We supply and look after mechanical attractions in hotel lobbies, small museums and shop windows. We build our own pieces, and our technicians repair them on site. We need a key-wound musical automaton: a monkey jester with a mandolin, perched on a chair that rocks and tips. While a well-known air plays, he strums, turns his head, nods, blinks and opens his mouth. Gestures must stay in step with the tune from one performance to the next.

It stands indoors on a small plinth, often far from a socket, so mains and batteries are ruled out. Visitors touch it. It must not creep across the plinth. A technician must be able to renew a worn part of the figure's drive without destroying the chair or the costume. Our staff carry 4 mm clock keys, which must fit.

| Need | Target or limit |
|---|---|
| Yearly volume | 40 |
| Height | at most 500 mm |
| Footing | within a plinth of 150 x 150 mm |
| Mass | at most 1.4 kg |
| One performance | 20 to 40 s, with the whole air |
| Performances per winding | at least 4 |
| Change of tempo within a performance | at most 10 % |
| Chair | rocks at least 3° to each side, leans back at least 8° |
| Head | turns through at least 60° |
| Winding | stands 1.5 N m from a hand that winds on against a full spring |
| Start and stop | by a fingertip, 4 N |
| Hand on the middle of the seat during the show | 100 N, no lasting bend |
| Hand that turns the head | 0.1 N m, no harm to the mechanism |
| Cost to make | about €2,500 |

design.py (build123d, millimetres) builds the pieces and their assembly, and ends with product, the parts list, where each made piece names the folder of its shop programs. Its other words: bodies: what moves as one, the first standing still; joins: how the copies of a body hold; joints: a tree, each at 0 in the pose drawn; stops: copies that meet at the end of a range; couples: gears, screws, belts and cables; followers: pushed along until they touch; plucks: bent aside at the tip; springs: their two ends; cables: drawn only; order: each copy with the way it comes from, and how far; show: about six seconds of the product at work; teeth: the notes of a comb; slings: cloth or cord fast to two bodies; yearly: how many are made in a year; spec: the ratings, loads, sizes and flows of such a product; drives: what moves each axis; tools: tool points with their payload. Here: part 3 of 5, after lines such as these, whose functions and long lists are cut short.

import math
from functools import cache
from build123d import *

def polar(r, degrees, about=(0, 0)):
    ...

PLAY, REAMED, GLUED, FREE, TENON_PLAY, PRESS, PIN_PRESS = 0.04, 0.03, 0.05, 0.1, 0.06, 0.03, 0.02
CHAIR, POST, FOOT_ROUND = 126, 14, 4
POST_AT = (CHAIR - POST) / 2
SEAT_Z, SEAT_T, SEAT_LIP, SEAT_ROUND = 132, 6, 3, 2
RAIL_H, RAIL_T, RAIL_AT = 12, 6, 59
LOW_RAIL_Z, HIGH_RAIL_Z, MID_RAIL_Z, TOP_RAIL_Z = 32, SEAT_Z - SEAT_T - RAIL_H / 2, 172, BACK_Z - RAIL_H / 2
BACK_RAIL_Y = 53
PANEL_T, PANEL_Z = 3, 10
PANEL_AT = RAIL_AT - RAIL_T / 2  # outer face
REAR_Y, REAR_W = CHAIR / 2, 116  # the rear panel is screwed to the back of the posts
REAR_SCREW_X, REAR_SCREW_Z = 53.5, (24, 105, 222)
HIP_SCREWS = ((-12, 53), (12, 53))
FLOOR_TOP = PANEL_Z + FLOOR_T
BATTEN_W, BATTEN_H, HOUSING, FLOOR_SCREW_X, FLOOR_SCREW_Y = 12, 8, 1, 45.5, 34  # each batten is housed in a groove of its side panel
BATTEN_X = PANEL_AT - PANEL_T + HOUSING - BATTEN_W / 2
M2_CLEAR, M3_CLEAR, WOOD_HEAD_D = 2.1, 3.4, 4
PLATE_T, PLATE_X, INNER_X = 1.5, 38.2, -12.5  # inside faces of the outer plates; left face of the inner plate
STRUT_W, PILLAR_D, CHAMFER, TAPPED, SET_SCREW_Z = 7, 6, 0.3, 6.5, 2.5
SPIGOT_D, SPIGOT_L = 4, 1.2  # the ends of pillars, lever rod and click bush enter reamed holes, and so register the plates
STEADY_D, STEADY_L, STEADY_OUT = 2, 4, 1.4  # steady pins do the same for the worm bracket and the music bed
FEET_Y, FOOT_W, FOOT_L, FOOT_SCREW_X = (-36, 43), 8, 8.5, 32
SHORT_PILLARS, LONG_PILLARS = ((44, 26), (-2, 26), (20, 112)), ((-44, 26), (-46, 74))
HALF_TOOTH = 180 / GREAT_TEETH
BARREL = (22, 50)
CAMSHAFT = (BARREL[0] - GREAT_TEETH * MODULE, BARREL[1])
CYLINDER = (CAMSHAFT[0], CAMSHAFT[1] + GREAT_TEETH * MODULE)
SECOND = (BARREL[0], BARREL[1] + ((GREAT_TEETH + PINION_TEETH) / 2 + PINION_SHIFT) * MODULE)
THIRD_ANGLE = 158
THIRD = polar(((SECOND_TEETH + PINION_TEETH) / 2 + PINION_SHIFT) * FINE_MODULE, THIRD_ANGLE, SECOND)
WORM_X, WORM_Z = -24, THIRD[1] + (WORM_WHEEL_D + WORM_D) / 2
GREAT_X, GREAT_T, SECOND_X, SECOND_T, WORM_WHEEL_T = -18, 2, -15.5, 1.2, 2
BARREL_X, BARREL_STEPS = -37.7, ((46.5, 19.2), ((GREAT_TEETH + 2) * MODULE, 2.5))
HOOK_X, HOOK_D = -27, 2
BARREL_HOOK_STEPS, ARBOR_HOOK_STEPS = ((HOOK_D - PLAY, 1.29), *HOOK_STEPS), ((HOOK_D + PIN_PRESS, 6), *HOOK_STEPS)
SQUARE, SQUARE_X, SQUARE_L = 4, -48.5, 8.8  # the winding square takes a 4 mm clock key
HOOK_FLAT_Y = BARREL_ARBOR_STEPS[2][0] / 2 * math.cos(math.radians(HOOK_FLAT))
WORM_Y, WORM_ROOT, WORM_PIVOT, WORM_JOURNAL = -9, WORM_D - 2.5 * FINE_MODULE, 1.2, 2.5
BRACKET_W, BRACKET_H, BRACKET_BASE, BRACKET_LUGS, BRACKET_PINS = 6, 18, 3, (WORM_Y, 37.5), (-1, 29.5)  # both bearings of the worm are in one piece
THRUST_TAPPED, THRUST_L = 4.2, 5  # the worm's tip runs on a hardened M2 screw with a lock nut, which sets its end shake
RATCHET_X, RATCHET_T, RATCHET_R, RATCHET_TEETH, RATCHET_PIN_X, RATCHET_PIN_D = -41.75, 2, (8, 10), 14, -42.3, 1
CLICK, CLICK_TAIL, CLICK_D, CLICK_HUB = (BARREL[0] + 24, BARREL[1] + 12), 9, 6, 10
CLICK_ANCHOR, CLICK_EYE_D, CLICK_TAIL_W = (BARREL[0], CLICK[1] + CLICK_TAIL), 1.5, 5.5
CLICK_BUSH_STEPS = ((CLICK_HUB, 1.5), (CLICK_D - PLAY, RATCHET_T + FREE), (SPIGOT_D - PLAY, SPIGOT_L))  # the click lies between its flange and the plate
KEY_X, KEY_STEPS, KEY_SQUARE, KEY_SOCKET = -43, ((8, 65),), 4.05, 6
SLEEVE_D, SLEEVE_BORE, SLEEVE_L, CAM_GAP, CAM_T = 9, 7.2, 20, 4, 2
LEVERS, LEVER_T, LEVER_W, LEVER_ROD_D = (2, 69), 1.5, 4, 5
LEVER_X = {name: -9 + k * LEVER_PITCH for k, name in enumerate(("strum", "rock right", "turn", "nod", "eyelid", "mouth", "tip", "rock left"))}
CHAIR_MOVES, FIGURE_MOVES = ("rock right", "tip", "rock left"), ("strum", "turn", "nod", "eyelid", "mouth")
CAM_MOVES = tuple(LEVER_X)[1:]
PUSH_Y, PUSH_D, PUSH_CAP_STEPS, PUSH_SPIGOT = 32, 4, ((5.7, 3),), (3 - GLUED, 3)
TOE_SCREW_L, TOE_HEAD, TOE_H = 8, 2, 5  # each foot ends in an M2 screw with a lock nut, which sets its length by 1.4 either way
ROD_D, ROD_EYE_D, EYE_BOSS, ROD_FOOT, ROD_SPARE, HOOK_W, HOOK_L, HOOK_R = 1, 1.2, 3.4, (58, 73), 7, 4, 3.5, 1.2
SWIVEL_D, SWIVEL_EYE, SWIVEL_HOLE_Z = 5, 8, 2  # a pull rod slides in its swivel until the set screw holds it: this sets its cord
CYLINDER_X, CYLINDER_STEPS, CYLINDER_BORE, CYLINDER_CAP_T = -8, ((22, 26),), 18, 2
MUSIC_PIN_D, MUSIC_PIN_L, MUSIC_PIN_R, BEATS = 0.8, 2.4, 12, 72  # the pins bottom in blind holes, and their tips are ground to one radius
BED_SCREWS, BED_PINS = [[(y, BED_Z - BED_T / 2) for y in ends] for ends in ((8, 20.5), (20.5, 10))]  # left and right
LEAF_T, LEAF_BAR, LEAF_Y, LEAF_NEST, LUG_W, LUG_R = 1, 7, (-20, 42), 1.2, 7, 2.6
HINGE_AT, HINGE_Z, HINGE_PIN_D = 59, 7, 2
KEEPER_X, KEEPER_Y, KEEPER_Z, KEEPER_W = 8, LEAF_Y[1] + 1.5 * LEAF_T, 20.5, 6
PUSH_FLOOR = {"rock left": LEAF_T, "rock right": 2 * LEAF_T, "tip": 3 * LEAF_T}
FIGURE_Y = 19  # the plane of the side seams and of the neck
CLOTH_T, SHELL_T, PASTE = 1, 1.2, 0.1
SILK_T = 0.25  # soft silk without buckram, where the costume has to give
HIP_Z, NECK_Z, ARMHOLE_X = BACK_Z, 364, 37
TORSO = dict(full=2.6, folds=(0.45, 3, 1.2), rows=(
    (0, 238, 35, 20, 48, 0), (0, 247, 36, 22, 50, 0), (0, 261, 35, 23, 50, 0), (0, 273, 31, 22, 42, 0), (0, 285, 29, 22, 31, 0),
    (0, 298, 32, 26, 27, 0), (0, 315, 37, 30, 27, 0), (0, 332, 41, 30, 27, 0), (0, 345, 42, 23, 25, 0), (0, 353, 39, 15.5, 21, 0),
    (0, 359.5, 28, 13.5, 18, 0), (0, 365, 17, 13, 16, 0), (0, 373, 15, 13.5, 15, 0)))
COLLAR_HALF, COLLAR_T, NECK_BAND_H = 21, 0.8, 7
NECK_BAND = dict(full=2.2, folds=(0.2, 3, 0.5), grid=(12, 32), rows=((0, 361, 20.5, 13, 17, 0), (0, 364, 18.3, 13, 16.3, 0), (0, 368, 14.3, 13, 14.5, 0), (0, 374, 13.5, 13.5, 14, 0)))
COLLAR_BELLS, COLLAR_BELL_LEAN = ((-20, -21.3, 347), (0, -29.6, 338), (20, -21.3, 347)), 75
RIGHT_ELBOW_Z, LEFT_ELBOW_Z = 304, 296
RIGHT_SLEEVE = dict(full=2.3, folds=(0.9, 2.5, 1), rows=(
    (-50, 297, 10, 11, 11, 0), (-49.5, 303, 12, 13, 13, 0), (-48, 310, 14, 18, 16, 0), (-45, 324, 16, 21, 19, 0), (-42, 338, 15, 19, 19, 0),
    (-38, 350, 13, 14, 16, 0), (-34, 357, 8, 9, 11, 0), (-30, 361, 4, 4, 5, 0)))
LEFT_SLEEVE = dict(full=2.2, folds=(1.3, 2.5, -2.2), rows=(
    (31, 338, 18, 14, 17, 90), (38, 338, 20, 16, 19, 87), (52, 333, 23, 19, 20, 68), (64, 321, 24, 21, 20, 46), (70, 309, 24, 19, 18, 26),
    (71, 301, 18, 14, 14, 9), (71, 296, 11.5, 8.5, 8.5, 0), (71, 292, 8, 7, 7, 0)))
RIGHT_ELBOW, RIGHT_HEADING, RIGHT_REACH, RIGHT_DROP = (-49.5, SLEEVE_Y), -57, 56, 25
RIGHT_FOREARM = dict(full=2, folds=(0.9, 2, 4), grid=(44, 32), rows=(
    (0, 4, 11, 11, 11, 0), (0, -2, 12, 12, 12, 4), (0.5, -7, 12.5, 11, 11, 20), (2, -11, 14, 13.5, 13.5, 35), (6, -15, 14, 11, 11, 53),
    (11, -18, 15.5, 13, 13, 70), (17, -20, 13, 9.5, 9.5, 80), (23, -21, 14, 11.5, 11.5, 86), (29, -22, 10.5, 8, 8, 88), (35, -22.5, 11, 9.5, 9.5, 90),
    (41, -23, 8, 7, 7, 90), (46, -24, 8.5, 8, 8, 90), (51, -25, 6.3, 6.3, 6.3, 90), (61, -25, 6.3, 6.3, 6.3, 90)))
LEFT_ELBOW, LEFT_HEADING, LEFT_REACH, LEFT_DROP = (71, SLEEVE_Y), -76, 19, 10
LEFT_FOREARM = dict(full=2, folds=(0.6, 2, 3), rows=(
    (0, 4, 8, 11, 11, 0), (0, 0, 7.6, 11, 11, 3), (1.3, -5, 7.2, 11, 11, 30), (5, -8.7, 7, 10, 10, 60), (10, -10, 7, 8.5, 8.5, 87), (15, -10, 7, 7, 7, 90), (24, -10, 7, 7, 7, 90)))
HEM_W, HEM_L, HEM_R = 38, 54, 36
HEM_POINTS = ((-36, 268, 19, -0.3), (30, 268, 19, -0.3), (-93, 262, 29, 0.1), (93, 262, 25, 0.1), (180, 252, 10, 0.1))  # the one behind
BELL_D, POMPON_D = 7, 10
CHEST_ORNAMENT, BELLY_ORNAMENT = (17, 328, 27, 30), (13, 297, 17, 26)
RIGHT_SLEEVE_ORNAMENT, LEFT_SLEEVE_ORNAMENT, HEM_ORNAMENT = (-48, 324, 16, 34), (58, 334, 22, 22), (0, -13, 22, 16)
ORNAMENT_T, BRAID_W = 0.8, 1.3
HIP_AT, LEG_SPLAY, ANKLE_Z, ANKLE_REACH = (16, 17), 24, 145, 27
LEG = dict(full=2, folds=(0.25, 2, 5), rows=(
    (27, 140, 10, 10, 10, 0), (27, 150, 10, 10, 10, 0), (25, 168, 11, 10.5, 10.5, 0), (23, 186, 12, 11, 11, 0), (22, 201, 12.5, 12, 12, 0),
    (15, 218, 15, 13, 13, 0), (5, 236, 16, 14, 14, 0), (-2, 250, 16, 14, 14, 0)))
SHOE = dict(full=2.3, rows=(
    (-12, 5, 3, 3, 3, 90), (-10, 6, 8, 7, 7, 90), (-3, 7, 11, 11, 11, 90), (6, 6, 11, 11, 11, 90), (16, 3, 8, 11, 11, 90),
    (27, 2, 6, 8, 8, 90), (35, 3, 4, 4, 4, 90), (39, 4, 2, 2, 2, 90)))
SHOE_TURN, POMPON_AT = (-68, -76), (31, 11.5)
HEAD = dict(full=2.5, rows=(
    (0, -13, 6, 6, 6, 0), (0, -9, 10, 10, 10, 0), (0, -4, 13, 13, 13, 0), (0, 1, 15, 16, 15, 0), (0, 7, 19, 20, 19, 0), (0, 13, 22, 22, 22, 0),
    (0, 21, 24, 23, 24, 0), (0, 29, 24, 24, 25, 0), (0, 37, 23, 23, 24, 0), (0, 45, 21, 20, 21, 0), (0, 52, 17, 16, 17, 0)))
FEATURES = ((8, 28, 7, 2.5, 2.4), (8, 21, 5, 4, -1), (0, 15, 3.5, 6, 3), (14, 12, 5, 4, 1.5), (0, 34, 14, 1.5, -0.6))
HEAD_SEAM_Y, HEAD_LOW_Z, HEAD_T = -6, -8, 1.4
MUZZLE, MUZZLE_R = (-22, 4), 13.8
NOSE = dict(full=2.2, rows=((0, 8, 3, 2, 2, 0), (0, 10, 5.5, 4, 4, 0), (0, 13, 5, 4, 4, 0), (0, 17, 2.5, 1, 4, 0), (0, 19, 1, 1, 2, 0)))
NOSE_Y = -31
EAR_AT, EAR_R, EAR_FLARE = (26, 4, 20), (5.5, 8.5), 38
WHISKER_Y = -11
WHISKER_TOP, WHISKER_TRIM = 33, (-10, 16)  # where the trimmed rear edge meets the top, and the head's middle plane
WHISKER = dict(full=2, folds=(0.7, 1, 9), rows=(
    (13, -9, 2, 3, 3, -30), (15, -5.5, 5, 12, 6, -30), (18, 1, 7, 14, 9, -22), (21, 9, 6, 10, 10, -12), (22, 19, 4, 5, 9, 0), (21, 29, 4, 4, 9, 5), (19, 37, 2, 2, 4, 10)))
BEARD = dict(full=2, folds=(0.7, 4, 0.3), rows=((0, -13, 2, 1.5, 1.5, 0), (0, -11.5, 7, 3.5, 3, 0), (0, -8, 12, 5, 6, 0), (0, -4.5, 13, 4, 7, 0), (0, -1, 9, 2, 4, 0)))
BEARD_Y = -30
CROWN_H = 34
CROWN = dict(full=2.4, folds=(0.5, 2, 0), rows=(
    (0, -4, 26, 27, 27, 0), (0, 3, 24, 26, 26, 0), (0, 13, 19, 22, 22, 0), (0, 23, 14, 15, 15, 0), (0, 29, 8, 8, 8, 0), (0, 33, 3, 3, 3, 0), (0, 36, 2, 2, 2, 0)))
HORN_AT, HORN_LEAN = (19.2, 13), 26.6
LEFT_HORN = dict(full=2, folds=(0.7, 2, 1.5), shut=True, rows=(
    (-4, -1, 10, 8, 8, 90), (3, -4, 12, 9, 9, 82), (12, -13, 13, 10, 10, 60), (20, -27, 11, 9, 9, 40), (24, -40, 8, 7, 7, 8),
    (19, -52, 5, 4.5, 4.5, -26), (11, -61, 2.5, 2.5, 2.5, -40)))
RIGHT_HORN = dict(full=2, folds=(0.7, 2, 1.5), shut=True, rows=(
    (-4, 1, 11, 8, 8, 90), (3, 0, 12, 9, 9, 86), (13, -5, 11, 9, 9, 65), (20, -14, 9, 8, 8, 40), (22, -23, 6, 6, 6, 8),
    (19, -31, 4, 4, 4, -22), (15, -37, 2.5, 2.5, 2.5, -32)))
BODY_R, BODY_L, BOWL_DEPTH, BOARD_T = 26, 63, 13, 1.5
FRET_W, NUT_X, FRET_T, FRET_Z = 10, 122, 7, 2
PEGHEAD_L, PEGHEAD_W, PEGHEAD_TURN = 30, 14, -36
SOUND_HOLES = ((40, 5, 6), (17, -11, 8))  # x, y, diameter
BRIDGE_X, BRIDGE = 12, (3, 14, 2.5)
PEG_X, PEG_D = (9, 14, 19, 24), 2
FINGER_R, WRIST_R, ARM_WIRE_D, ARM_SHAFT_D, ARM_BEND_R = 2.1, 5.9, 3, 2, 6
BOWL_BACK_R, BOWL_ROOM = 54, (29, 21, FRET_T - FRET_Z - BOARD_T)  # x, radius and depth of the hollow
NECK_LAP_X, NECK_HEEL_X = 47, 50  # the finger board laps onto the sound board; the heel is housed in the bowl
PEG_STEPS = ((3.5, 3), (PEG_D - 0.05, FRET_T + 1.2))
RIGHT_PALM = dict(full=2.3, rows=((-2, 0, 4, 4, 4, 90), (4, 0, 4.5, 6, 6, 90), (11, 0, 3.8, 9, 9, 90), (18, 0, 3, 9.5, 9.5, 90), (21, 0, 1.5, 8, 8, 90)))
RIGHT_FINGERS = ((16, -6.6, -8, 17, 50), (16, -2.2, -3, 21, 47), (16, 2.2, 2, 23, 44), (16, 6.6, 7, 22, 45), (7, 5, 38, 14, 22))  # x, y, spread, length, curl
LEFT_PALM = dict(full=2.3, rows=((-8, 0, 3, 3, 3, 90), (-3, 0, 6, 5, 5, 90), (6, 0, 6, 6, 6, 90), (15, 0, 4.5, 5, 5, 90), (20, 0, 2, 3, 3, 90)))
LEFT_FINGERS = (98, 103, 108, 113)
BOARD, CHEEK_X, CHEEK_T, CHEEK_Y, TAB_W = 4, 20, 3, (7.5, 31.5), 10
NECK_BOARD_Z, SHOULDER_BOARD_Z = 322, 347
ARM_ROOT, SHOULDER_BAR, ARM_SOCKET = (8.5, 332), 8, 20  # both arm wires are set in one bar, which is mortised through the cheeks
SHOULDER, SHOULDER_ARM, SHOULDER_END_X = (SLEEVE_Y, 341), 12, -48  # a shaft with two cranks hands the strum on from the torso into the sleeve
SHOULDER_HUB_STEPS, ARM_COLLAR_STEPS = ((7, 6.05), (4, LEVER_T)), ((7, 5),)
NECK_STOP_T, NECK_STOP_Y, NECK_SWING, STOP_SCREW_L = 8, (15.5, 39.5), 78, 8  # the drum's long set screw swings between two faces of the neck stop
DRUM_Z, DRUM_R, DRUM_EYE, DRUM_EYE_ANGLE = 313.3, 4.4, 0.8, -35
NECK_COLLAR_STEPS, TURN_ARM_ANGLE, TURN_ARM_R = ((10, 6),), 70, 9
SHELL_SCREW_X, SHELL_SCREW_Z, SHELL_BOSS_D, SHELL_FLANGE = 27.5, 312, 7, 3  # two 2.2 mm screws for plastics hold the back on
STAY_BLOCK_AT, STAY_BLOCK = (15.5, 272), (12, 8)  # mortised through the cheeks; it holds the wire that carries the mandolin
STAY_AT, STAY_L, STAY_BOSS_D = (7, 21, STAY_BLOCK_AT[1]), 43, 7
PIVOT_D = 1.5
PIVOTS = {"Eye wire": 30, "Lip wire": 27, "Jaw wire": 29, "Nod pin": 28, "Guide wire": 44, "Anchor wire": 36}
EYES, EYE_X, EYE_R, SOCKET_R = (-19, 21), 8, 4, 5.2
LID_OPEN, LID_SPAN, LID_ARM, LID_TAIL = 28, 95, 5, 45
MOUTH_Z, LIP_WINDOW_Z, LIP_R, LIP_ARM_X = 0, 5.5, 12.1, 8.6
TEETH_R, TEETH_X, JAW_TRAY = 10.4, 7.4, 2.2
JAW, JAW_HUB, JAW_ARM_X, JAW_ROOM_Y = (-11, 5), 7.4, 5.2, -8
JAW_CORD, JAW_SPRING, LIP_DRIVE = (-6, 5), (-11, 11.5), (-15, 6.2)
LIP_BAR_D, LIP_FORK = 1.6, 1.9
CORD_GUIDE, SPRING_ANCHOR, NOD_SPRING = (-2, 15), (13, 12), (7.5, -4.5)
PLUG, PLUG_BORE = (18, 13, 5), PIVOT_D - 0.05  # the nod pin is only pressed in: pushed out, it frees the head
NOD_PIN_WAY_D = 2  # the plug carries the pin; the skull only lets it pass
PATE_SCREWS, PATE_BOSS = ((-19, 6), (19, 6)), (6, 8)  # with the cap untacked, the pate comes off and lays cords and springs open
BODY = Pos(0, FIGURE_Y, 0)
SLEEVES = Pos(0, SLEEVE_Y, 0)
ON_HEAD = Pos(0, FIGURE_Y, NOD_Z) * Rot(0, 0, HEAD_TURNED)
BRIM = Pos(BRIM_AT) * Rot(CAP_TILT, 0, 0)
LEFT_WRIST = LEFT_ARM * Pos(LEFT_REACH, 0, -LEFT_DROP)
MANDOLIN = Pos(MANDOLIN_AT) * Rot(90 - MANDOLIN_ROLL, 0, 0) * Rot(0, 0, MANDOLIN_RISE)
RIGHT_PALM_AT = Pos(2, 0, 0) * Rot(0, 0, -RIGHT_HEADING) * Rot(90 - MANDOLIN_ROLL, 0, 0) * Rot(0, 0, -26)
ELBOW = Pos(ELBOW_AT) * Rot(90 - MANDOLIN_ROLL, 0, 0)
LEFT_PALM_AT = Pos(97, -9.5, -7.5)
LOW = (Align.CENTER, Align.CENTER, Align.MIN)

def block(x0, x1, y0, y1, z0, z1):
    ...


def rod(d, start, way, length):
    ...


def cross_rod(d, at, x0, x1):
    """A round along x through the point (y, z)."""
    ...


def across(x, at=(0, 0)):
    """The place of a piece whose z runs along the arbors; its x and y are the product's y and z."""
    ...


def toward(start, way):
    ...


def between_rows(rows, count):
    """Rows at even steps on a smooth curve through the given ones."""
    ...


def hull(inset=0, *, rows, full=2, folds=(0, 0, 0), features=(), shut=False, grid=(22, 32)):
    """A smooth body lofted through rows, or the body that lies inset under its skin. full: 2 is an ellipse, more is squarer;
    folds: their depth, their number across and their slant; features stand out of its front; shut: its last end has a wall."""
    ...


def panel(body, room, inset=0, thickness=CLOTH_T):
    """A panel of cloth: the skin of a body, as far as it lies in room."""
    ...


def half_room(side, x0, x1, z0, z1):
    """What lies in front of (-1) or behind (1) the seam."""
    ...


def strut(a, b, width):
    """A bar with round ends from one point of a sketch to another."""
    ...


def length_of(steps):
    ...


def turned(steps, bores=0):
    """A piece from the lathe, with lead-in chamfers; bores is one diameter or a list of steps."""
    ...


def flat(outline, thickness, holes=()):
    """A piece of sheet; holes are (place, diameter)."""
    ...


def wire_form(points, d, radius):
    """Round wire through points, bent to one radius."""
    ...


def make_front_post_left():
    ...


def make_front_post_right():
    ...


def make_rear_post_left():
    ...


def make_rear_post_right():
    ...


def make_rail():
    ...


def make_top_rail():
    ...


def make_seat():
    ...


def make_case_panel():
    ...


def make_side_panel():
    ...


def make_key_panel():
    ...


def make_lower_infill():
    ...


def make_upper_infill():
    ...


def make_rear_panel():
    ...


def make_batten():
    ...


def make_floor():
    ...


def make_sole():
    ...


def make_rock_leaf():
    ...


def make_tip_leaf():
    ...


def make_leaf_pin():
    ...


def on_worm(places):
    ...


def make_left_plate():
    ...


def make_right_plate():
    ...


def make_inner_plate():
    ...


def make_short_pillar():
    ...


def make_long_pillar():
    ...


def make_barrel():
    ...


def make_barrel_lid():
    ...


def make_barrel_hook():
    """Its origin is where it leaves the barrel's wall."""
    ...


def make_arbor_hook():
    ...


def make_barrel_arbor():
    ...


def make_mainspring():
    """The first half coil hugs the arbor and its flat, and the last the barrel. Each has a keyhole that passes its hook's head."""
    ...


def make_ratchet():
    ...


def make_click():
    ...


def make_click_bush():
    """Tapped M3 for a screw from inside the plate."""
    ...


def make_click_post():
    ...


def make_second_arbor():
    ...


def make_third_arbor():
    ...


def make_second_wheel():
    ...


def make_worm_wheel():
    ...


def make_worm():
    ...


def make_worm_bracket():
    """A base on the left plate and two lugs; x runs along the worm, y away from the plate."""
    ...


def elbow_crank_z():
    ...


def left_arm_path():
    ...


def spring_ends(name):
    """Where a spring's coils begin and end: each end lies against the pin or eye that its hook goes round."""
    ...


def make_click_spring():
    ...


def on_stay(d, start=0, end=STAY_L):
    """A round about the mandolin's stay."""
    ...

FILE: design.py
def torso_shell(side):
    """The chest (-1) is glued to the body frame."""
    screws = [(way * SHELL_SCREW_X, 0, SHELL_SCREW_Z) for way in (-1, 1)]
    bosses = [rod(SHELL_BOSS_D, Vector(at) - Vector(0, side), (0, side, 0), 40) for at in screws]
    if side < 0:
        bosses.append(on_stay(STAY_BOSS_D).intersect(block(0, 50, -50, STAY_BLOCK_AT[0] - STAY_BLOCK[0] / 2, 0, 500)).solids()[0].moved(BODY.inverse()))
    with BuildPart() as shell:
        add(hull(CLOTH_T + PASTE, **TORSO))
        add(half_room(side, -ARMHOLE_X, ARMHOLE_X, HIP_Z, NECK_Z - 1), mode=Mode.INTERSECT)
        add(torso_room().cut(*bosses), mode=Mode.SUBTRACT)
        if side < 0:
            with BuildSketch(Plane.YZ):  # a slot for the shoulder shaft
                add(strut((SHOULDER[0] - FIGURE_Y, SHOULDER[1]), (5, SHOULDER[1]), 4))
            extrude(amount=-50, mode=Mode.SUBTRACT)
            add(cross_rod(ARM_WIRE_D + 0.5, (ARM_ROOT[0] - FIGURE_Y, ARM_ROOT[1]), -50, 50), mode=Mode.SUBTRACT)
            add([*(rod(1.7, at, (0, -1, 0), 8) for at in screws), on_stay(ARM_WIRE_D + FREE, -2).moved(BODY.inverse())], mode=Mode.SUBTRACT)
        else:
            add([rod(d, Vector(at) + Vector(0, y), (0, 1, 0), 40) for at in screws for d, y in ((2.5, 0), (4.8, SHELL_FLANGE))], mode=Mode.SUBTRACT)
    return shell.part


@cache
def torso_room():
    with BuildPart() as room:
        add(hull(CLOTH_T + PASTE + SHELL_T, **TORSO))
        add(block(SHELL_T - ARMHOLE_X, ARMHOLE_X - SHELL_T, -90, 90, 0, 500), mode=Mode.INTERSECT)
    return room.part


def make_chest_shell():
    return torso_shell(-1)


def make_back_shell():
    return torso_shell(1)


def make_leg():
    with BuildPart() as leg:
        add(hull(CLOTH_T + PASTE, **LEG))
        add(block(-50, 50, -50, 50, ANKLE_Z, HIP_Z), mode=Mode.INTERSECT)
        add(hull(CLOTH_T + PASTE + SHELL_T, **LEG).intersect(block(-50, 50, -50, 50, ANKLE_Z + 2, HIP_Z - 2)), mode=Mode.SUBTRACT)
        add([rod(6, (x, 0, z - 3), (0, 0, 1), 6) for x, z in ((ANKLE_REACH, ANKLE_Z), (0, HIP_Z))], mode=Mode.SUBTRACT)
    return leg.part


def make_shoe():
    with BuildPart() as shoe:
        add(hull(grid=(16, 24), **SHOE))
        add(block(-50, 50, -50, 50, 0, ANKLE_Z - SEAT_Z), mode=Mode.INTERSECT)
        with Locations((POMPON_AT[0], 0, POMPON_AT[1])):
            Sphere(POMPON_D / 2, rotation=(90, 0, 0), mode=Mode.SUBTRACT)
    return shoe.part


# ==== Costume: silk pasted on buckram, which keeps the shape that it is blocked to; the neck band and the right forearm are soft silk alone.
# Each panel is sewn to its neighbours by a turning of 4; seams are drawn edge to edge
def tunic_panel(hand, side):
    return panel(TORSO, half_room(side, *sorted((0, hand * ARMHOLE_X)), HIP_Z, NECK_Z))


def make_tunic_front_right():
    return tunic_panel(-1, -1)


def make_tunic_front_left():
    with BuildPart() as cloth:
        add(tunic_panel(1, -1))
        add(on_stay(ARM_WIRE_D + FREE).moved(BODY.inverse()), mode=Mode.SUBTRACT)  # pierced behind the mandolin
    return cloth.part


def make_tunic_back_right():
    return tunic_panel(-1, 1)


def make_tunic_back_left():
    return tunic_panel(1, 1)


def collar(layer, turn):
    """A square of silk that lies on the shoulders, so that its corners hang as points."""
    room = block(-COLLAR_HALF, COLLAR_HALF, -COLLAR_HALF, COLLAR_HALF, NECK_Z - 26, NECK_Z).rotate(Axis.Z, turn)
    with BuildPart() as cloth:
        add(panel(TORSO, room, -layer * COLLAR_T, COLLAR_T).rotate(Axis.Z, -turn))
    return cloth.part


def make_under_collar():
    return collar(1, 0)


def make_over_collar():
    return collar(2, 45)


def make_neck_band():
    """Stands round the ball of the neck, inside the whiskers, and hides its joint."""
    return panel(NECK_BAND, block(-30, 30, -30, 30, NECK_Z, NECK_Z + NECK_BAND_H), thickness=SILK_T)


def right_sleeve(side):
    return panel(RIGHT_SLEEVE, half_room(side, -90, -ARMHOLE_X, RIGHT_ELBOW_Z, 400))


def left_sleeve(side):
    return panel(LEFT_SLEEVE, half_room(side, ARMHOLE_X, 120, LEFT_ELBOW_Z, 400))


def make_right_sleeve_front():
    return right_sleeve(-1)


def make_right_sleeve_back():
    return right_sleeve(1)


def make_left_sleeve_front():
    return left_sleeve(-1)


def make_left_sleeve_back():
    return left_sleeve(1)


def right_forearm(side):
    """Gathered along its seams, so that it follows the strum without drawing taut."""
    return panel(RIGHT_FOREARM, half_room(side, -30, RIGHT_REACH, -60, 0), thickness=SILK_T)


def make_right_forearm_outer():
    return right_forearm(-1)


def make_right_forearm_inner():
    return right_forearm(1)


def make_left_cuff_inner():
    return panel(LEFT_FOREARM, half_room(-1, -30, LEFT_REACH, -60, 0))


def make_left_cuff_outer():
    return panel(LEFT_FOREARM, half_room(1, -30, LEFT_REACH, -60, 0))


def make_trouser_right():
    return panel(LEG, half_room(-1, -50, 60, ANKLE_Z, HIP_Z))


def make_trouser_left():
    return panel(LEG, half_room(1, -50, 60, ANKLE_Z, HIP_Z))


def make_crown_gold():
    return panel(CROWN, half_room(-1, 0, 40, 0, CROWN_H))


def make_crown_red():
    return panel(CROWN, half_room(-1, -40, 0, 0, CROWN_H))


def make_left_horn_front():
    return panel(LEFT_HORN, half_room(-1, 0, 60, -70, 30))


def make_left_horn_back():
    return panel(LEFT_HORN, half_room(1, 0, 60, -70, 30))


def make_right_horn_back():
    return panel(RIGHT_HORN, half_room(-1, 0, 60, -70, 30))


def make_right_horn_front():
    return panel(RIGHT_HORN, half_room(1, 0, 60, -70, 30))


def wadding(body, room, *cores):
    """What fills a part of the costume"""
    with BuildPart() as filling:
        add(hull(CLOTH_T, **body))
        add(room, mode=Mode.INTERSECT)
        for core in cores:
            add(core, mode=Mode.SUBTRACT)
    return filling.part


def make_sleeve_wadding():
    return wadding(LEFT_SLEEVE, block(ARMHOLE_X + 0.5, 120, -50, 50, LEFT_ELBOW_Z + 2, 400), wire_form(left_arm_path(), ARM_WIRE_D + FREE, ARM_BEND_R).moved(SLEEVES.inverse()))


def make_crown_wadding():
    return wadding(CROWN, block(-40, 40, -40, 40, CLOTH_T + 2, CROWN_H - 1))


def make_left_horn_wadding():
    return wadding(LEFT_HORN, block(1, 60, -50, 50, -70, 30))


def make_right_horn_wadding():
    return wadding(RIGHT_HORN, block(1, 60, -50, 50, -70, 30))


def hem_outline():
    """Half of a hem point's edge, from its top to its tip, as (x, z)."""
    return [(HEM_W / 2 - 3, 0), (HEM_W / 2, -HEM_L / 3), (1, -HEM_L)]


def hem_drum(radius):
    return rod(2 * radius, (0, HEM_R, 5), (0, 0, -1), HEM_L + 10).rotate(Axis((0, HEM_R, 0), (0, 0, 1)), 10)


def make_hem_point():
    with BuildPart() as point:
        with BuildSketch(Plane.XZ.offset(5)):
            Polygon(*[(-x, z) for x, z in hem_outline()], *hem_outline()[::-1], align=None)
        extrude(amount=-20)
        add(hem_drum(HEM_R + CLOTH_T), mode=Mode.INTERSECT)
        add(hem_drum(HEM_R), mode=Mode.SUBTRACT)
    return point.part


def ornament(under, x, z, width, height):
    """Gilt lace: an oval of eight loops round a ring, lying on the cloth."""
    loop = min(width, height) / 5.2
    with BuildPart() as lace:
        with BuildSketch(Plane.XZ.offset(-8 if z < 0 else 0)):
            with Locations((x, z)):
                Ellipse(width / 2 - loop * 0.8, height / 2 - loop * 0.8)
            loops = [(x + (width / 2 - loop) * c, z + (height / 2 - loop) * s) for c, s in (polar(1, 22.5 + 45 * k) for k in range(8))]
            with Locations(*loops):
                Circle(loop)
                Circle(loop - BRAID_W * loop / 3, mode=Mode.SUBTRACT)
            with Locations((x, z)):
                Ellipse(width / 9, height / 9, mode=Mode.SUBTRACT)
        extrude(amount=45)
        add(under.translate((0, -ORNAMENT_T, 0)), mode=Mode.INTERSECT)
        add(under, mode=Mode.SUBTRACT)
    return lace.part


def make_chest_ornament_right():
    return ornament(hull(0, **TORSO), -CHEST_ORNAMENT[0], *CHEST_ORNAMENT[1:])


def make_chest_ornament_left():
    return ornament(hull(0, **TORSO), *CHEST_ORNAMENT)


def make_belly_ornament_right():
    return ornament(hull(0, **TORSO), -BELLY_ORNAMENT[0], *BELLY_ORNAMENT[1:])


def make_belly_ornament_left():
    return ornament(hull(0, **TORSO), *BELLY_ORNAMENT)


def make_sleeve_ornament_right():
    return ornament(hull(0, **RIGHT_SLEEVE), *RIGHT_SLEEVE_ORNAMENT)


def make_sleeve_ornament_left():
    return ornament(hull(0, **LEFT_SLEEVE), *LEFT_SLEEVE_ORNAMENT)


def make_hem_ornament():
    return ornament(hem_drum(HEM_R + CLOTH_T), *HEM_ORNAMENT)


def make_bell():
    """A crotal bell; the top of its eye is the origin."""
    with BuildPart() as bell:
        with Locations((0, 0, -1.5 - BELL_D / 2)):
            Sphere(BELL_D / 2)
            Sphere(BELL_D / 2 - 0.4, mode=Mode.SUBTRACT)
        add(block(-0.4, 0.4, -5, 5, -10, -BELL_D + 0.5), mode=Mode.SUBTRACT)
        add(rod(2, (0, 0, 0), (0, 0, -1), 1.8))
        add(cross_rod(0.8, (0, -0.9), -2, 2), mode=Mode.SUBTRACT)
    return bell.part


def make_pompon():
    with BuildPart() as pompon:
        Sphere(POMPON_D / 2)
    return pompon.part


def make_ankle_braid():
    with BuildPart() as braid:
        Torus(LEG["rows"][0][2] + 1.1, 1.2)
    return braid.part


def head_hull(inset=0):
    return hull(inset, features=FEATURES, grid=(34, 56), **HEAD)


def head_half(side):
    """What the seam, the brim and the neck's edge leave of the head, as a solid."""
    with BuildPart() as half:
        add(head_hull())
        add(block(-50, 50, *sorted((HEAD_SEAM_Y, 60 * side)), HEAD_LOW_Z, 60), mode=Mode.INTERSECT)
        split(bisect_by=Plane(BRIM), keep=Keep.BOTTOM)
    return half.part


def head_room(lugs):
    """The hollow of the head, less the lugs that stand in it."""
    return hull(HEAD_T + 0.4, **HEAD).cut(*lugs)


def make_face_mask():
    eye_y, eye_z = EYES
    lugs = [block(*sorted((side * (EYE_X + SOCKET_R + 0.1), side * 30)), -30, eye_y + 2, eye_z - 2.5, eye_z + 2.5) for side in (-1, 1)]
    lugs += [cross_rod(4, JAW, *sorted((side * (JAW_HUB + 0.2), side * 30))) for side in (-1, 1)]
    with BuildPart() as face:
        add(head_half(-1))
        with Locations((0, *MUZZLE)):
            Sphere(MUZZLE_R, rotation=(0, 0, 90))
        add(hull(grid=(10, 16), **NOSE).translate((0, NOSE_Y, 0)))
        with Locations((0, *MUZZLE)):
            Sphere(MUZZLE_R - HEAD_T, rotation=(0, 0, 90), mode=Mode.SUBTRACT)
        add([head_room(lugs), rod(2 * (MUZZLE_R - HEAD_T) - 0.1, (0, *MUZZLE), (0, 0, -1), 10)], mode=Mode.SUBTRACT)
        with Locations((-EYE_X, *EYES), (EYE_X, *EYES)):
            Sphere(SOCKET_R, rotation=(0, 0, 90), mode=Mode.SUBTRACT)
        add([rod(SOCKET_R * 2 - 0.2, (side * EYE_X, *EYES), (0, 1, 0), 8) for side in (-1, 1)], mode=Mode.SUBTRACT)
        add(block(-MUZZLE_R - 0.4, MUZZLE_R + 0.4, -50, JAW_ROOM_Y, -20, MOUTH_Z + 0.3), mode=Mode.SUBTRACT)
        with BuildSketch(Plane.XZ.offset(3 - MUZZLE[0])):  # the upper lip shows in an arch
            Ellipse(MUZZLE_R - 0.8, LIP_WINDOW_Z)
        extrude(amount=20, mode=Mode.SUBTRACT)
        add([rod(2, (side * 2.3, NOSE_Y - 6, 11), (0, 1, 0), 3.2) for side in (-1, 1)], mode=Mode.SUBTRACT)  # nostrils
        add([cross_rod(PIVOT_D + GLUED, at, -30, 30) for at in (MUZZLE, JAW)], mode=Mode.SUBTRACT)
        with BuildSketch(Plane.YZ):  # the eye wire is laid into its lugs from behind
            with Locations((eye_y + 3, eye_z)):
                SlotCenterToCenter(6, PIVOT_D + GLUED)
        extrude(amount=PIVOTS["Eye wire"] / 2 + 0.1, both=True, mode=Mode.SUBTRACT)
    return face.part

def make_skull():
    pads = [block(*sorted((side * (PLUG[0] / 2 + 0.05), side * 30)), -8, 5, -3, 3) for side in (-1, 1)]
    with BuildPart() as skull:
        add(head_half(1))
        add(head_room([*pads, *(rod(PATE_BOSS[0], (*at, 1), (0, 0, -1), PATE_BOSS[1] + 1).moved(BRIM) for at in PATE_SCREWS)]), mode=Mode.SUBTRACT)
        add([rod(1.7, (*at, 1), (0, 0, -1), PATE_BOSS[1]).moved(BRIM) for at in PATE_SCREWS], mode=Mode.SUBTRACT)
        add([cross_rod(PIVOT_D + GLUED, at, -30, 30) for at in (CORD_GUIDE, SPRING_ANCHOR)], mode=Mode.SUBTRACT)
        add(cross_rod(NOD_PIN_WAY_D, (0, 0), -30, 30), mode=Mode.SUBTRACT)
    return skull.part


def ear(side):
    with BuildPart() as shell:
        with BuildSketch(Plane((side * EAR_AT[0], *EAR_AT[1:]), x_dir=(*polar(1, 90 - side * EAR_FLARE), 0), z_dir=(*polar(1, 90 - side * (90 + EAR_FLARE)), 0))) as rim:
            Ellipse(*EAR_R)
        extrude(amount=1.4, both=True)
        fillet(shell.edges().filter_by(GeomType.ELLIPSE), 1)
        with BuildSketch(rim.workplanes[0].offset(0.3)):
            with Locations((1, 0)):
                Ellipse(EAR_R[0] - 2.8, EAR_R[1] - 2.8)
        extrude(amount=2, mode=Mode.SUBTRACT)
        add(head_hull(-PASTE / 2), mode=Mode.SUBTRACT)
    return shell.part


def make_left_ear():
    return ear(1)


def make_right_ear():
    return ear(-1)


def whisker(side):
    with BuildPart() as fur:
        add(hull(grid=(36, 20), **WHISKER).translate((0, WHISKER_Y, 0)))
        with BuildSketch(Plane.YZ.offset(MUZZLE_R + 0.5)):  # top and rear edge end in a land that the printer can form
            Polygon((-40, -20), (0, -20), (0, WHISKER_TRIM[1]), (WHISKER_TRIM[0], WHISKER_TOP), (-40, WHISKER_TOP), align=None)
        extrude(amount=30, mode=Mode.INTERSECT)
        add(head_hull(-PASTE / 2), mode=Mode.SUBTRACT)
        if side < 0:
            mirror(about=Plane.YZ, mode=Mode.REPLACE)
    return fur.part


def make_left_whisker():
    return whisker(1)


def make_right_whisker():
    return whisker(-1)


def make_pate():  # closes the crown and carries the cap
    with BuildPart() as pate:
        add(hull(CLOTH_T, **CROWN))
        add(block(-40, 40, -40, 40, 0, CLOTH_T), mode=Mode.INTERSECT)
        with Locations(*PATE_SCREWS):
            Hole(1.2)
    return pate.part


def make_jaw():
    y, z = MUZZLE
    with BuildPart() as jaw:
        with Locations((0, y, z)):
            Sphere(MUZZLE_R - 0.3, rotation=(0, 0, 90))
        add(hull(grid=(10, 36), **BEARD).translate((0, BEARD_Y, 0)))
        with BuildSketch(Plane.YZ):
            Polygon((-45, MOUTH_Z), (-45, -15), (-32, -15), (-21, -7), (-16, MOUTH_Z), align=None)
        extrude(amount=20, both=True, mode=Mode.INTERSECT)
        add(rod(2 * TEETH_R + 0.1, (0, y, MOUTH_Z - JAW_TRAY), (0, 0, 1), 5).intersect(block(-TEETH_X - 0.05, TEETH_X + 0.05, -45, y + 0.05, -9, 9)), mode=Mode.SUBTRACT)
        for side in (-1, 1):  # two arms rise to the hub
            with BuildSketch(Plane.YZ.offset(side * JAW_ARM_X)):
                add(strut((-19.5, -2), JAW, 2.6))
                add(strut(JAW, LIP_DRIVE, 2.2))
                if side > 0:
                    add(strut(JAW, JAW_SPRING, 2.2))
            extrude(amount=0.75, both=True)
        add([cross_rod(3.4, JAW, -JAW_HUB, JAW_HUB), cross_rod(LIP_BAR_D, LIP_DRIVE, -LIP_ARM_X - 0.5, LIP_ARM_X + 0.5)])
        with BuildSketch(Plane.YZ):
            add(strut(JAW, JAW_CORD, 2.4))
        extrude(amount=0.75, both=True)
        add([cross_rod(PIVOT_D + 2 * FREE, JAW, -20, 20), cross_rod(0.8, JAW_CORD, -2, 2), cross_rod(0.8, JAW_SPRING, 0, 9)], mode=Mode.SUBTRACT)
    return jaw.part


def tooth_row(z0, z1):
    """A row of teeth round the front of the muzzle."""
    with BuildPart() as row:
        with BuildSketch(Plane((0, MUZZLE[0], z0))):
            Circle(TEETH_R)
            Circle(TEETH_R - 1.6, mode=Mode.SUBTRACT)
            with Locations((0, -4)):
                Rectangle(2 * TEETH_X, 20, align=(Align.CENTER, Align.MAX), mode=Mode.INTERSECT)
            with PolarLocations(TEETH_R, 7, -126, 84):
                RegularPolygon(0.5, 4, mode=Mode.SUBTRACT)
        extrude(amount=z1 - z0)
    return row.part


def make_upper_teeth():
    with BuildPart() as teeth:
        add(tooth_row(MOUTH_Z + 0.3, MUZZLE[1] + 0.5))
        add(block(-2.5, 2.5, MUZZLE[0] - TEETH_R + 1, MUZZLE[0], MUZZLE[1] - 1.2, MUZZLE[1] + 0.3))
        add(cross_rod(3.2, MUZZLE, 0.8 - LIP_ARM_X, LIP_ARM_X - 0.8))
        add(cross_rod(PIVOT_D + GLUED, MUZZLE, -20, 20), mode=Mode.SUBTRACT)
    return teeth.part


def make_lower_teeth():
    return tooth_row(MOUTH_Z - JAW_TRAY, MOUTH_Z)


def make_tongue():
    with BuildPart() as tongue:
        with BuildSketch(Plane((0, MUZZLE[0] - 4.4, MOUTH_Z - JAW_TRAY))):
            Ellipse(5, 4.2)
        extrude(amount=JAW_TRAY - 0.3)
        fillet(tongue.edges().group_by(Axis.Z)[-1], 1.2)
    return tongue.part


def make_upper_lip():
    y, z = MUZZLE
    with BuildPart() as lip:
        with Locations((0, y, z)):
            Sphere(LIP_R, rotation=(0, 0, 90))
        with BuildPart(mode=Mode.INTERSECT):
            add(block(-20, 20, -45, y - 2.5, MOUTH_Z + 0.3, LIP_WINDOW_Z + 2))
            with Locations((0, y, z)):
                Sphere(LIP_R - 0.9, rotation=(0, 0, 90), mode=Mode.SUBTRACT)
            for side in (-1, 1):  # two arms, whose forked tails take the jaw's cross bar
                with BuildSketch(Plane.YZ.offset(side * LIP_ARM_X)):
                    add(strut((-40, z), (LIP_DRIVE[0] - 1, z), 2.8))
                    with Locations((LIP_DRIVE[0] + 1.2, LIP_DRIVE[1])):
                        Rectangle(4.2, LIP_FORK + 2.2, align=(Align.MAX, Align.CENTER))
                        Rectangle(2.6, LIP_FORK, align=(Align.MAX, Align.CENTER), mode=Mode.SUBTRACT)
                extrude(amount=0.6, both=True)
        add(cross_rod(PIVOT_D + 2 * FREE, MUZZLE, -20, 20), mode=Mode.SUBTRACT)
    return lip.part


def make_eye():
    with BuildPart() as eye:
        Sphere(EYE_R)
        add(cross_rod(PIVOT_D + GLUED, (0, 0), -5, 5), mode=Mode.SUBTRACT)
    return eye.part


def make_eyelids():
    eyes = ((0, -LID_ARM), polar(LID_ARM, LID_TAIL))  # for the cord and for the spring
    with BuildPart() as lids:
        for side in (-1, 1):
            with BuildSketch(Plane((side * EYE_X, 0, 0)).rotated((-LID_OPEN - LID_SPAN, 0, 0))):
                Circle(SOCKET_R - 0.3)
                Circle(EYE_R + 0.2, mode=Mode.SUBTRACT)
                with Locations((0, -1.2)):
                    Rectangle(20, 10, align=(Align.CENTER, Align.MAX), mode=Mode.INTERSECT)
            revolve(axis=Axis.X, revolution_arc=LID_SPAN)
        add(cross_rod(3.6, (0, 0), EYE_R + 0.2 - EYE_X, EYE_X - EYE_R - 0.2))
        with BuildSketch(Plane.YZ):
            add([strut((0, 0), eye, 2.4) for eye in eyes])
        extrude(amount=0.75, both=True)
        add([cross_rod(PIVOT_D + 2 * FREE, (0, 0), -20, 20), *(cross_rod(0.8, eye, -2, 2) for eye in eyes)], mode=Mode.SUBTRACT)
    return lids.part


# ==== Mandolin and hands
def pear():
    """The outline of the mandolin's body."""
    with BuildSketch(mode=Mode.PRIVATE) as outline:
        with BuildLine():
            tail = CenterArc((BODY_R, 0), BODY_R, 58, 244)
            Polyline(tail @ 0, (BODY_L, FRET_W / 2 + 1), (BODY_L, -FRET_W / 2 - 1), tail @ 1)
        make_face()
    return outline.sketch


def make_bowl():
    x, radius, depth = BOWL_ROOM
    with BuildPart() as bowl:
        with BuildSketch(Plane.XY.offset(-BOARD_T)):
            add(pear())
        extrude(amount=-BOWL_DEPTH)
        with Locations((BODY_L / 2, 0, BOWL_BACK_R - BOARD_T - BOWL_DEPTH)):
            Sphere(BOWL_BACK_R, rotation=(90, 0, 0), mode=Mode.INTERSECT)
        with BuildSketch(Plane.XY.offset(-BOARD_T)):
            with Locations((x, 0)):
                Circle(radius)
                Rectangle(BODY_L, FRET_W + TENON_PLAY, align=(Align.MIN, Align.CENTER))
        extrude(amount=-depth, mode=Mode.SUBTRACT)
        add(on_stay(ARM_WIRE_D + GLUED, 0, STAY_L + 2).moved(MANDOLIN.inverse()), mode=Mode.SUBTRACT)
    return bowl.part


def make_sound_board():
    with BuildPart() as top:
        with BuildSketch(Plane.XY.offset(-BOARD_T)):
            add(pear())
            for x, y, d in SOUND_HOLES:
                with Locations((x, y)):
                    Circle(d / 2, mode=Mode.SUBTRACT)
            with Locations((NECK_HEEL_X, 0)):
                Rectangle(BODY_L, FRET_W + TENON_PLAY, align=(Align.MIN, Align.CENTER), mode=Mode.SUBTRACT)
        extrude(amount=BOARD_T)
    return top.part


def peg_places():
    return [polar(x, PEGHEAD_TURN, polar(way * 3, PEGHEAD_TURN + 90, (NUT_X, 0))) for x, way in zip(PEG_X, (-1, -1, 1, 1))]


def make_mandolin_neck():
    head = Pos(NUT_X, 0) * Rot(0, 0, PEGHEAD_TURN)
    with BuildPart() as neck:
        with BuildSketch(Plane.XY.offset(FRET_Z)) as plan:
            with Locations((NECK_LAP_X, 0)):
                Rectangle(NUT_X - NECK_LAP_X, FRET_W, align=(Align.MIN, Align.CENTER))
            with Locations(head):
                Circle(FRET_W / 2)
                Polygon((0, FRET_W / 2), (0, -FRET_W / 2), (PEGHEAD_L, -PEGHEAD_W / 2), (PEGHEAD_L, PEGHEAD_W / 2), align=None)
            with Locations(*peg_places()):
                Circle(PEG_D / 2, mode=Mode.SUBTRACT)
        extrude(amount=-FRET_T)
        add(block(0, NECK_HEEL_X, -9, 9, -9, 0), mode=Mode.SUBTRACT)
    return neck.part


def make_tuning_peg():
    return turned(PEG_STEPS)


def make_bridge():
    with BuildPart() as bridge:
        Box(*BRIDGE, align=LOW)
    return bridge.part


def finger(start, heading, length, curl, normal=(0, 0, 1)):
    """A finger that leaves start along heading and curls away from normal by so many degrees."""
    radius = length / math.radians(curl)
    shape = ((0, 1), (0.3, 1.05), (0.6, 1), (0.85, 0.92), (0.96, 0.65), (1, 0.25))
    rows = tuple((*polar(radius, 90 - curl * t, (0, -radius)), *(FINGER_R * size,) * 3, 90 - curl * t) for t, size in shape)
    return hull(rows=rows, grid=(12, 10)).moved(Plane(start, x_dir=heading, z_dir=normal).location)


def make_right_hand():
    with BuildPart() as hand:
        add(hull(grid=(12, 20), **RIGHT_PALM).moved(RIGHT_PALM_AT))
        for x, y, spread, length, curl in RIGHT_FINGERS:
            add(finger((x, y, 0.3), (*polar(1, spread), 0), length, curl).moved(RIGHT_PALM_AT))
        add(rod(2 * WRIST_R, (1.5, 0, 0), (-1, 0, 0), 6))
        add(rod(ARM_SHAFT_D + GLUED, (-5, 0, 0), (1, 0, 0), 7), mode=Mode.SUBTRACT)
    return hand.part


def make_left_hand():
    to_hand = LEFT_WRIST.inverse() * MANDOLIN
    with BuildPart() as hand:
        add(hull(grid=(12, 20), **LEFT_PALM).moved(to_hand * LEFT_PALM_AT))
        for x in LEFT_FINGERS:
            add(finger((x, -12, -7), (0.25, -0.3, 1), 21, 125, (0, -1, -0.3)).moved(to_hand))
        add(rod(2 * WRIST_R, (9, 0, 0), (-1, 0, 0), 13))
        add(rod(ARM_WIRE_D + GLUED, (-5, 0, 0), (1, 0, 0), 7), mode=Mode.SUBTRACT)
        add(block(BODY_L, NUT_X, -FRET_W / 2, FRET_W / 2, FRET_Z - FRET_T, FRET_Z).moved(to_hand), mode=Mode.SUBTRACT)
    return hand.part


# ==== Standard parts: ISO 7045 and ISO 4762 screws, ISO 4026 set screw, ISO 2338 pins, ISO 7089 washers, ISO 4032 nuts, wood and tapping screws
def screw(d, length, head):
    """head: the (radius, z) corners of the head, from its top down."""
    with BuildPart() as piece:
        with BuildSketch(Plane.XZ):
            Polygon((0, head[0][1]), *head, (d / 2, 0.12 * d - length), (0.38 * d, -length), (0, -length), align=None)
        revolve(axis=Axis.Z)
    return piece.part


def pan_screw(d, length, head_d, head_h):
    with BuildPart() as piece:
        add(screw(d, length, [(0.29 * head_d, head_h), (0.42 * head_d, 0.8 * head_h), (head_d / 2, 0.42 * head_h), (head_d / 2, 0), (d / 2, 0)]))
        with BuildSketch(Plane.XY.offset(head_h)):
            Rectangle(0.5 * head_d, 0.2 * d)
            Rectangle(0.2 * d, 0.5 * head_d)
        extrude(amount=-head_h / 2, mode=Mode.SUBTRACT)
    return piece.part


def make_plate_screw():
    return pan_screw(3, 6, 5.6, 2.4)


def make_foot_screw():
    return pan_screw(3, 10, 5.6, 2.4)


def make_click_screw():
    return pan_screw(3, 5, 5.6, 2.4)


def make_comb_screw():
    return pan_screw(3, 8, 5.6, 2.4)


def make_keeper_screw():
    return pan_screw(2, 8, 4, 1.6)


def make_shell_screw():
    return pan_screw(2.2, 9.5, 4.2, 1.8)


def make_pate_screw():
    return pan_screw(2.2, 6.5, 4.2, 1.8)


def make_stop_screw():
    return screw(2, STOP_SCREW_L, [(1, 0)])


def make_set_screw():
    return screw(2, 3, [(1, 0)])


def make_thrust_screw():
    return screw(2, THRUST_L, [(1, 0)])


def cap_screw(length):
    return screw(2, length, [(1.9, TOE_HEAD), (1.9, 0), (1, 0)])


def make_spring_screw():
    return cap_screw(8)


def make_toe_screw():
    return cap_screw(TOE_SCREW_L)


def make_wood_screw():
    with BuildPart() as piece:
        with BuildSketch(Plane.XZ):
            Polygon((0, 0), (WOOD_HEAD_D / 2, 0), (1, -1), (1, -7.6), (0.1, -10), (0, -10), align=None)
        revolve(axis=Axis.Z)
        Box(WOOD_HEAD_D, 0.5, 0.8, mode=Mode.SUBTRACT)
    return piece.part


def dowel(d, length):
    with BuildPart() as piece:
        Cylinder(d / 2, length, align=LOW)
        chamfer(piece.edges().filter_by(GeomType.CIRCLE), d / 10)
    return piece.part


def washer(bore, outside, thickness):
    with BuildSketch() as disc:
        Circle(outside / 2)
    return flat(disc.sketch, thickness, [((0, 0), bore)])


def nut(d, flats, height):
    with BuildSketch() as hexagon:
        RegularPolygon(flats / 2, 6, major_radius=False)
    return flat(hexagon.sketch, height, [((0, 0), d)])


# ==== Where the copies stand
X, Y, Z = (1, 0, 0), (0, 1, 0), (0, 0, 1)
NX, NY, NZ = (-1, 0, 0), (0, -1, 0), (0, 0, -1)
SIDES = (-1, 1)


def turn(degrees):
    return Rot(0, 0, degrees)


def hem_place(facing, z, flare, stand):
    """The middle of a hem point's seam lies on the tunic, where that faces the same way."""
    _, _, half, front, back, _ = min(between_rows(TORSO["rows"], 400), key=lambda row: abs(row[1] - z))
    u, v = polar(1, facing - 90)
    depth, power = (back if v > 0 else front), TORSO["full"] / (TORSO["full"] - 1)
    reach = (abs(half * u) ** power + abs(depth * v) ** power) ** (1 / power)
    x, y = [math.copysign(size * (abs(size * w) / reach) ** (power - 1), w) + stand * w for size, w in ((half, u), (depth, v))]
    return BODY * Pos(x, y, z) * turn(facing) * Rot(-flare, 0, 0)


def horn_place(side):
    return ON_HEAD * BRIM * turn(90 - 90 * side) * Pos(HORN_AT[0], 0, HORN_AT[1]) * Rot(0, -HORN_LEAN, 0)


def horn_tip(side):
    x, z, *_, slant = (LEFT_HORN if side > 0 else RIGHT_HORN)["rows"][-1]
    return horn_place(side) * Pos(x, 0, z) * Rot(0, -slant, 0)


def leg_place(side):
    return Pos(side * HIP_AT[0], HIP_AT[1]) * turn(side * LEG_SPLAY - 90)


def shoe_place(side):
    x, y, _ = (leg_place(side) * Pos(ANKLE_REACH, 0)).position
    return Pos(x, y, SEAT_Z) * turn(SHOE_TURN[side > 0])


def spring_place(name):
    a, b = spring_ends(name)
    return toward(a, b - a)


def head_wire(at):
    return ON_HEAD * across(0, at)


def lever_place(move):
    return across(LEVER_X[move] - LEVER_T / 2, LEVERS)


def cam_place(move):
    return across(LEVER_X[move] - CAM_T / 2, CAMSHAFT)


def foot_place(move, z=TOE_H):
    return Pos(LEVER_X[move], PUSH_Y, PUSH_FLOOR[move] + z)


def rod_x(move):
    return LEVER_X[move] - HOOK_W / 2


def music_place(x):
    return across(x, CYLINDER) * turn(HALF_TOOTH)


def pin_place(angle, z):
    return across(CYLINDER_X, CYLINDER) * toward((*polar(MUSIC_PIN_R - MUSIC_PIN_L / 2, angle), z), (*polar(1, angle), 0))


OUTER_X = PLATE_X + PLATE_T
BARREL_PLACE = across(BARREL_X, BARREL) * turn(HALF_TOOTH)
KEY_PLACE = Plane((KEY_X, *BARREL), x_dir=Z, z_dir=NX).location * turn(-HALF_TOOTH)
WORM_PLACE = Plane((WORM_X, WORM_Y, WORM_Z), x_dir=NZ, z_dir=Y).location
COLLAR_PLACE = Pos(0, FIGURE_Y, NECK_BOARD_Z + BOARD + 1) * turn(TURN_ARM_ANGLE)
DRUM_PLACE = Pos(0, FIGURE_Y, DRUM_Z) * turn(90)
HUB_PLACES = (across(0.2 - CHEEK_X, SHOULDER), Plane((SHOULDER_END_X + length_of(SHOULDER_HUB_STEPS), *SHOULDER), x_dir=Y, z_dir=NX).location)
COLLAR_PLACES = (across(CHEEK_X - 0.2 - length_of(ARM_COLLAR_STEPS), SHOULDER), ELBOW * Pos(0, 0, -elbow_crank_z() - length_of(ARM_COLLAR_STEPS)) * turn(-20))
SWIVEL_PLACES = [across(rod_x(move) - SWIVEL_HOLE_Z, ROD_FOOT) for move in FIGURE_MOVES]
SET_SCREWS = [*[place * toward((ARM_SHAFT_D / 2 + 3, 0, SET_SCREW_Z), X) for place in (*HUB_PLACES, *COLLAR_PLACES)],
              *[place * toward((ROD_D / 2 + 3, 0, SWIVEL_HOLE_Z), X) for place in SWIVEL_PLACES]]
STEADY_PINS = [*[across(-PLATE_X - STEADY_OUT, at) for at in on_worm(BRACKET_PINS)],
               across(INNER_X + PLATE_T - STEADY_OUT, BED_PINS[0]), across(PLATE_X + STEADY_OUT - STEADY_L, BED_PINS[1])]
UPRIGHT = Rot(90, 0, 0)
RAIL_PLACES = [Pos(0, -RAIL_AT, LOW_RAIL_Z), Pos(0, -RAIL_AT, HIGH_RAIL_Z), Pos(0, BACK_RAIL_Y, MID_RAIL_Z),
               *[Pos(side * RAIL_AT, 0, z) * turn(90) for side in SIDES for z in (LOW_RAIL_Z, HIGH_RAIL_Z)]]
PLATE_SCREWS = [*[toward((INNER_X, *at), NX) for at in (LEVERS, BED_SCREWS[0])],
                *[toward((INNER_X + PLATE_T, *at), X) for at in SHORT_PILLARS],
                *[toward((-OUTER_X, *at), NX) for at in (*SHORT_PILLARS, *LONG_PILLARS, *on_worm(BRACKET_LUGS))],
                *[toward((OUTER_X, *at), X) for at in (*LONG_PILLARS, LEVERS, BED_SCREWS[1])]]
FEET = [(side * FOOT_SCREW_X, y) for side in SIDES for y in FEET_Y]
WOOD_SCREWS = [*[toward((side * FLOOR_SCREW_X, way * FLOOR_SCREW_Y, PANEL_Z), NZ) for side in SIDES for way in SIDES],
               *[Pos(*at, HIP_Z + BOARD) for at in HIP_SCREWS],
               *[toward((side * REAR_SCREW_X, REAR_Y + PANEL_T, z), Y) for side in SIDES for z in REAR_SCREW_Z]]
CAM_SPACERS = [*[across(GREAT_X + GREAT_T + k * CAM_GAP, CAMSHAFT) for k in range(3)], *[cam_place(move) * Pos(0, 0, CAM_T) for move in CAM_MOVES],
               *[across(GREAT_X + GREAT_T + k * CAM_GAP, CYLINDER) for k in range(2)]]
BELLS = [*[Pos((hem_place(*each) * Pos(0, -CLOTH_T / 2, -HEM_L)).position) * turn(each[0]) for each in HEM_POINTS],
         *[BODY * Pos(at) * Rot(-COLLAR_BELL_LEAN, 0, 0) for at in COLLAR_BELLS], *[horn_tip(side) for side in SIDES]]


def put(piece, places):
    return [place * piece for place in places]


if __name__ == "__main__":
    assembly = Compound(children=[
        Location() * make_sole(),  # Sole-1
        Pos(0, 0, LEAF_T) * make_rock_leaf(),  # Rock leaf-1
        Pos(0, 0, 2 * LEAF_T) * make_tip_leaf(),  # Tip leaf-1
        *put(make_leaf_pin(), [toward((side * HINGE_AT, sum(LEAF_Y) / 2, HINGE_Z), Y) for side in SIDES]),  # Leaf pin
        *put(dowel(HINGE_PIN_D, 16), [toward((side * (CHAIR / 2 - 0.5), HINGE_AT, HINGE_Z), (-side, 0, 0)) for side in SIDES]),  # Tip pin
        toward((KEEPER_X, KEEPER_Y + LEAF_T / 2, KEEPER_Z), Y) * make_keeper_screw(),  # Keeper screw-1
        toward((KEEPER_X, KEEPER_Y - LEAF_T / 2, KEEPER_Z), NY) * nut(2, 4, 1.6),  # Keeper nut-1
        Pos(-POST_AT, -POST_AT) * make_front_post_left(),  # Front post left-1
        Pos(POST_AT, -POST_AT) * make_front_post_right(),  # Front post right-1
        Pos(-POST_AT, POST_AT) * make_rear_post_left(),  # Rear post left-1
        Pos(POST_AT, POST_AT) * make_rear_post_right(),  # Rear post right-1
        *put(make_rail(), RAIL_PLACES),  # Rail
        Pos(0, BACK_RAIL_Y, TOP_RAIL_Z) * make_top_rail(),  # Top rail-1
        Pos(0, 0, SEAT_Z - SEAT_T) * make_seat(),  # Seat-1
        Pos(0, PANEL_T - PANEL_AT, PANEL_Z) * UPRIGHT * make_case_panel(),  # Case panel-1
        across(PANEL_AT - PANEL_T, (0, PANEL_Z)) * make_side_panel(),  # Side panel-1
        across(-PANEL_AT, (0, PANEL_Z)) * make_key_panel(),  # Key panel-1
        Pos(0, PANEL_AT, SEAT_Z) * UPRIGHT * make_lower_infill(),  # Lower infill-1
        Pos(0, PANEL_AT, MID_RAIL_Z + RAIL_H / 2) * UPRIGHT * make_upper_infill(),  # Upper infill-1
        Pos(0, REAR_Y) * turn(180) * UPRIGHT * make_rear_panel(),  # Rear panel-1
        *put(make_batten(), [turn(90 + 90 * side) * Pos(-BATTEN_X, 0, FLOOR_TOP) for side in SIDES]),  # Batten
        Pos(0, 0, PANEL_Z) * make_floor(),  # Floor-1
        *put(make_wood_screw(), WOOD_SCREWS),  # Wood screw
        across(-OUTER_X) * make_left_plate(),  # Left plate-1
        across(INNER_X) * make_inner_plate(),  # Inner plate-1
        across(PLATE_X) * make_right_plate(),  # Right plate-1
        *put(make_short_pillar(), [across(-PLATE_X - SPIGOT_L, at) for at in SHORT_PILLARS]),  # Short pillar
        *put(make_long_pillar(), [across(-PLATE_X - SPIGOT_L, at) for at in LONG_PILLARS]),  # Long pillar
        *put(make_plate_screw(), PLATE_SCREWS),  # Plate screw
        *put(dowel(STEADY_D, STEADY_L), STEADY_PINS),  # Steady pin
        *put(washer(3.2, 7, 0.5), [toward((*at, PANEL_Z), NZ) for at in FEET]),  # Foot washer
        *put(make_foot_screw(), [toward((*at, PANEL_Z - 0.5), NZ) for at in FEET]),  # Foot screw
        *put(nut(3, 5.5, 2.4), [Pos(*at, FLOOR_TOP + PLATE_T) for at in FEET]),  # Foot nut
        BARREL_PLACE * make_barrel(),  # Barrel-1
        BARREL_PLACE * make_barrel_lid(),  # Barrel lid-1
        BARREL_PLACE * toward((0, BARREL_STEPS[0][0] / 2, HOOK_X - BARREL_X), NY) * make_barrel_hook(),  # Barrel hook-1
        across(SQUARE_X, BARREL) * turn(HALF_TOOTH) * make_barrel_arbor(),  # Barrel arbor-1
        BARREL_PLACE * toward((0, HOOK_FLAT_Y - ARBOR_HOOK_STEPS[0][1], HOOK_X - BARREL_X), Y) * make_arbor_hook(),  # Arbor hook-1
        BARREL_PLACE * Pos(0, 0, HOOK_X - BARREL_X) * make_mainspring(),  # Mainspring-1
        across(RATCHET_X, BARREL) * turn(HALF_TOOTH) * make_ratchet(),  # Ratchet-1
        across(RATCHET_PIN_X, BARREL) * turn(HALF_TOOTH) * toward((-4, 0, 0), X) * dowel(RATCHET_PIN_D, 8),  # Ratchet pin-1
        across(RATCHET_X, CLICK) * make_click(),  # Click-1
        across(SPIGOT_L - OUTER_X - length_of(CLICK_BUSH_STEPS), CLICK) * make_click_bush(),  # Click bush-1
        across(-PLATE_X, CLICK) * make_click_screw(),  # Click screw-1
        toward((-PLATE_X, *CLICK_ANCHOR), NX) * make_click_post(),  # Click post-1
        spring_place("Click spring") * make_click_spring(),  # Click spring-1
        across(-OUTER_X, SECOND) * make_second_arbor(),  # Second arbor-1
        across(SECOND_X, SECOND) * make_second_wheel(),  # Second wheel-1
        across(-OUTER_X, THIRD) * turn(THIRD_ANGLE) * make_third_arbor(),  # Third arbor-1
        across(WORM_X, THIRD) * turn(90) * make_worm_wheel(),  # Worm wheel-1
        WORM_PLACE * make_worm(),  # Worm-1
        Plane((-PLATE_X, 0, WORM_Z), x_dir=Y, z_dir=NZ).location * make_worm_bracket(),  # Worm bracket-1
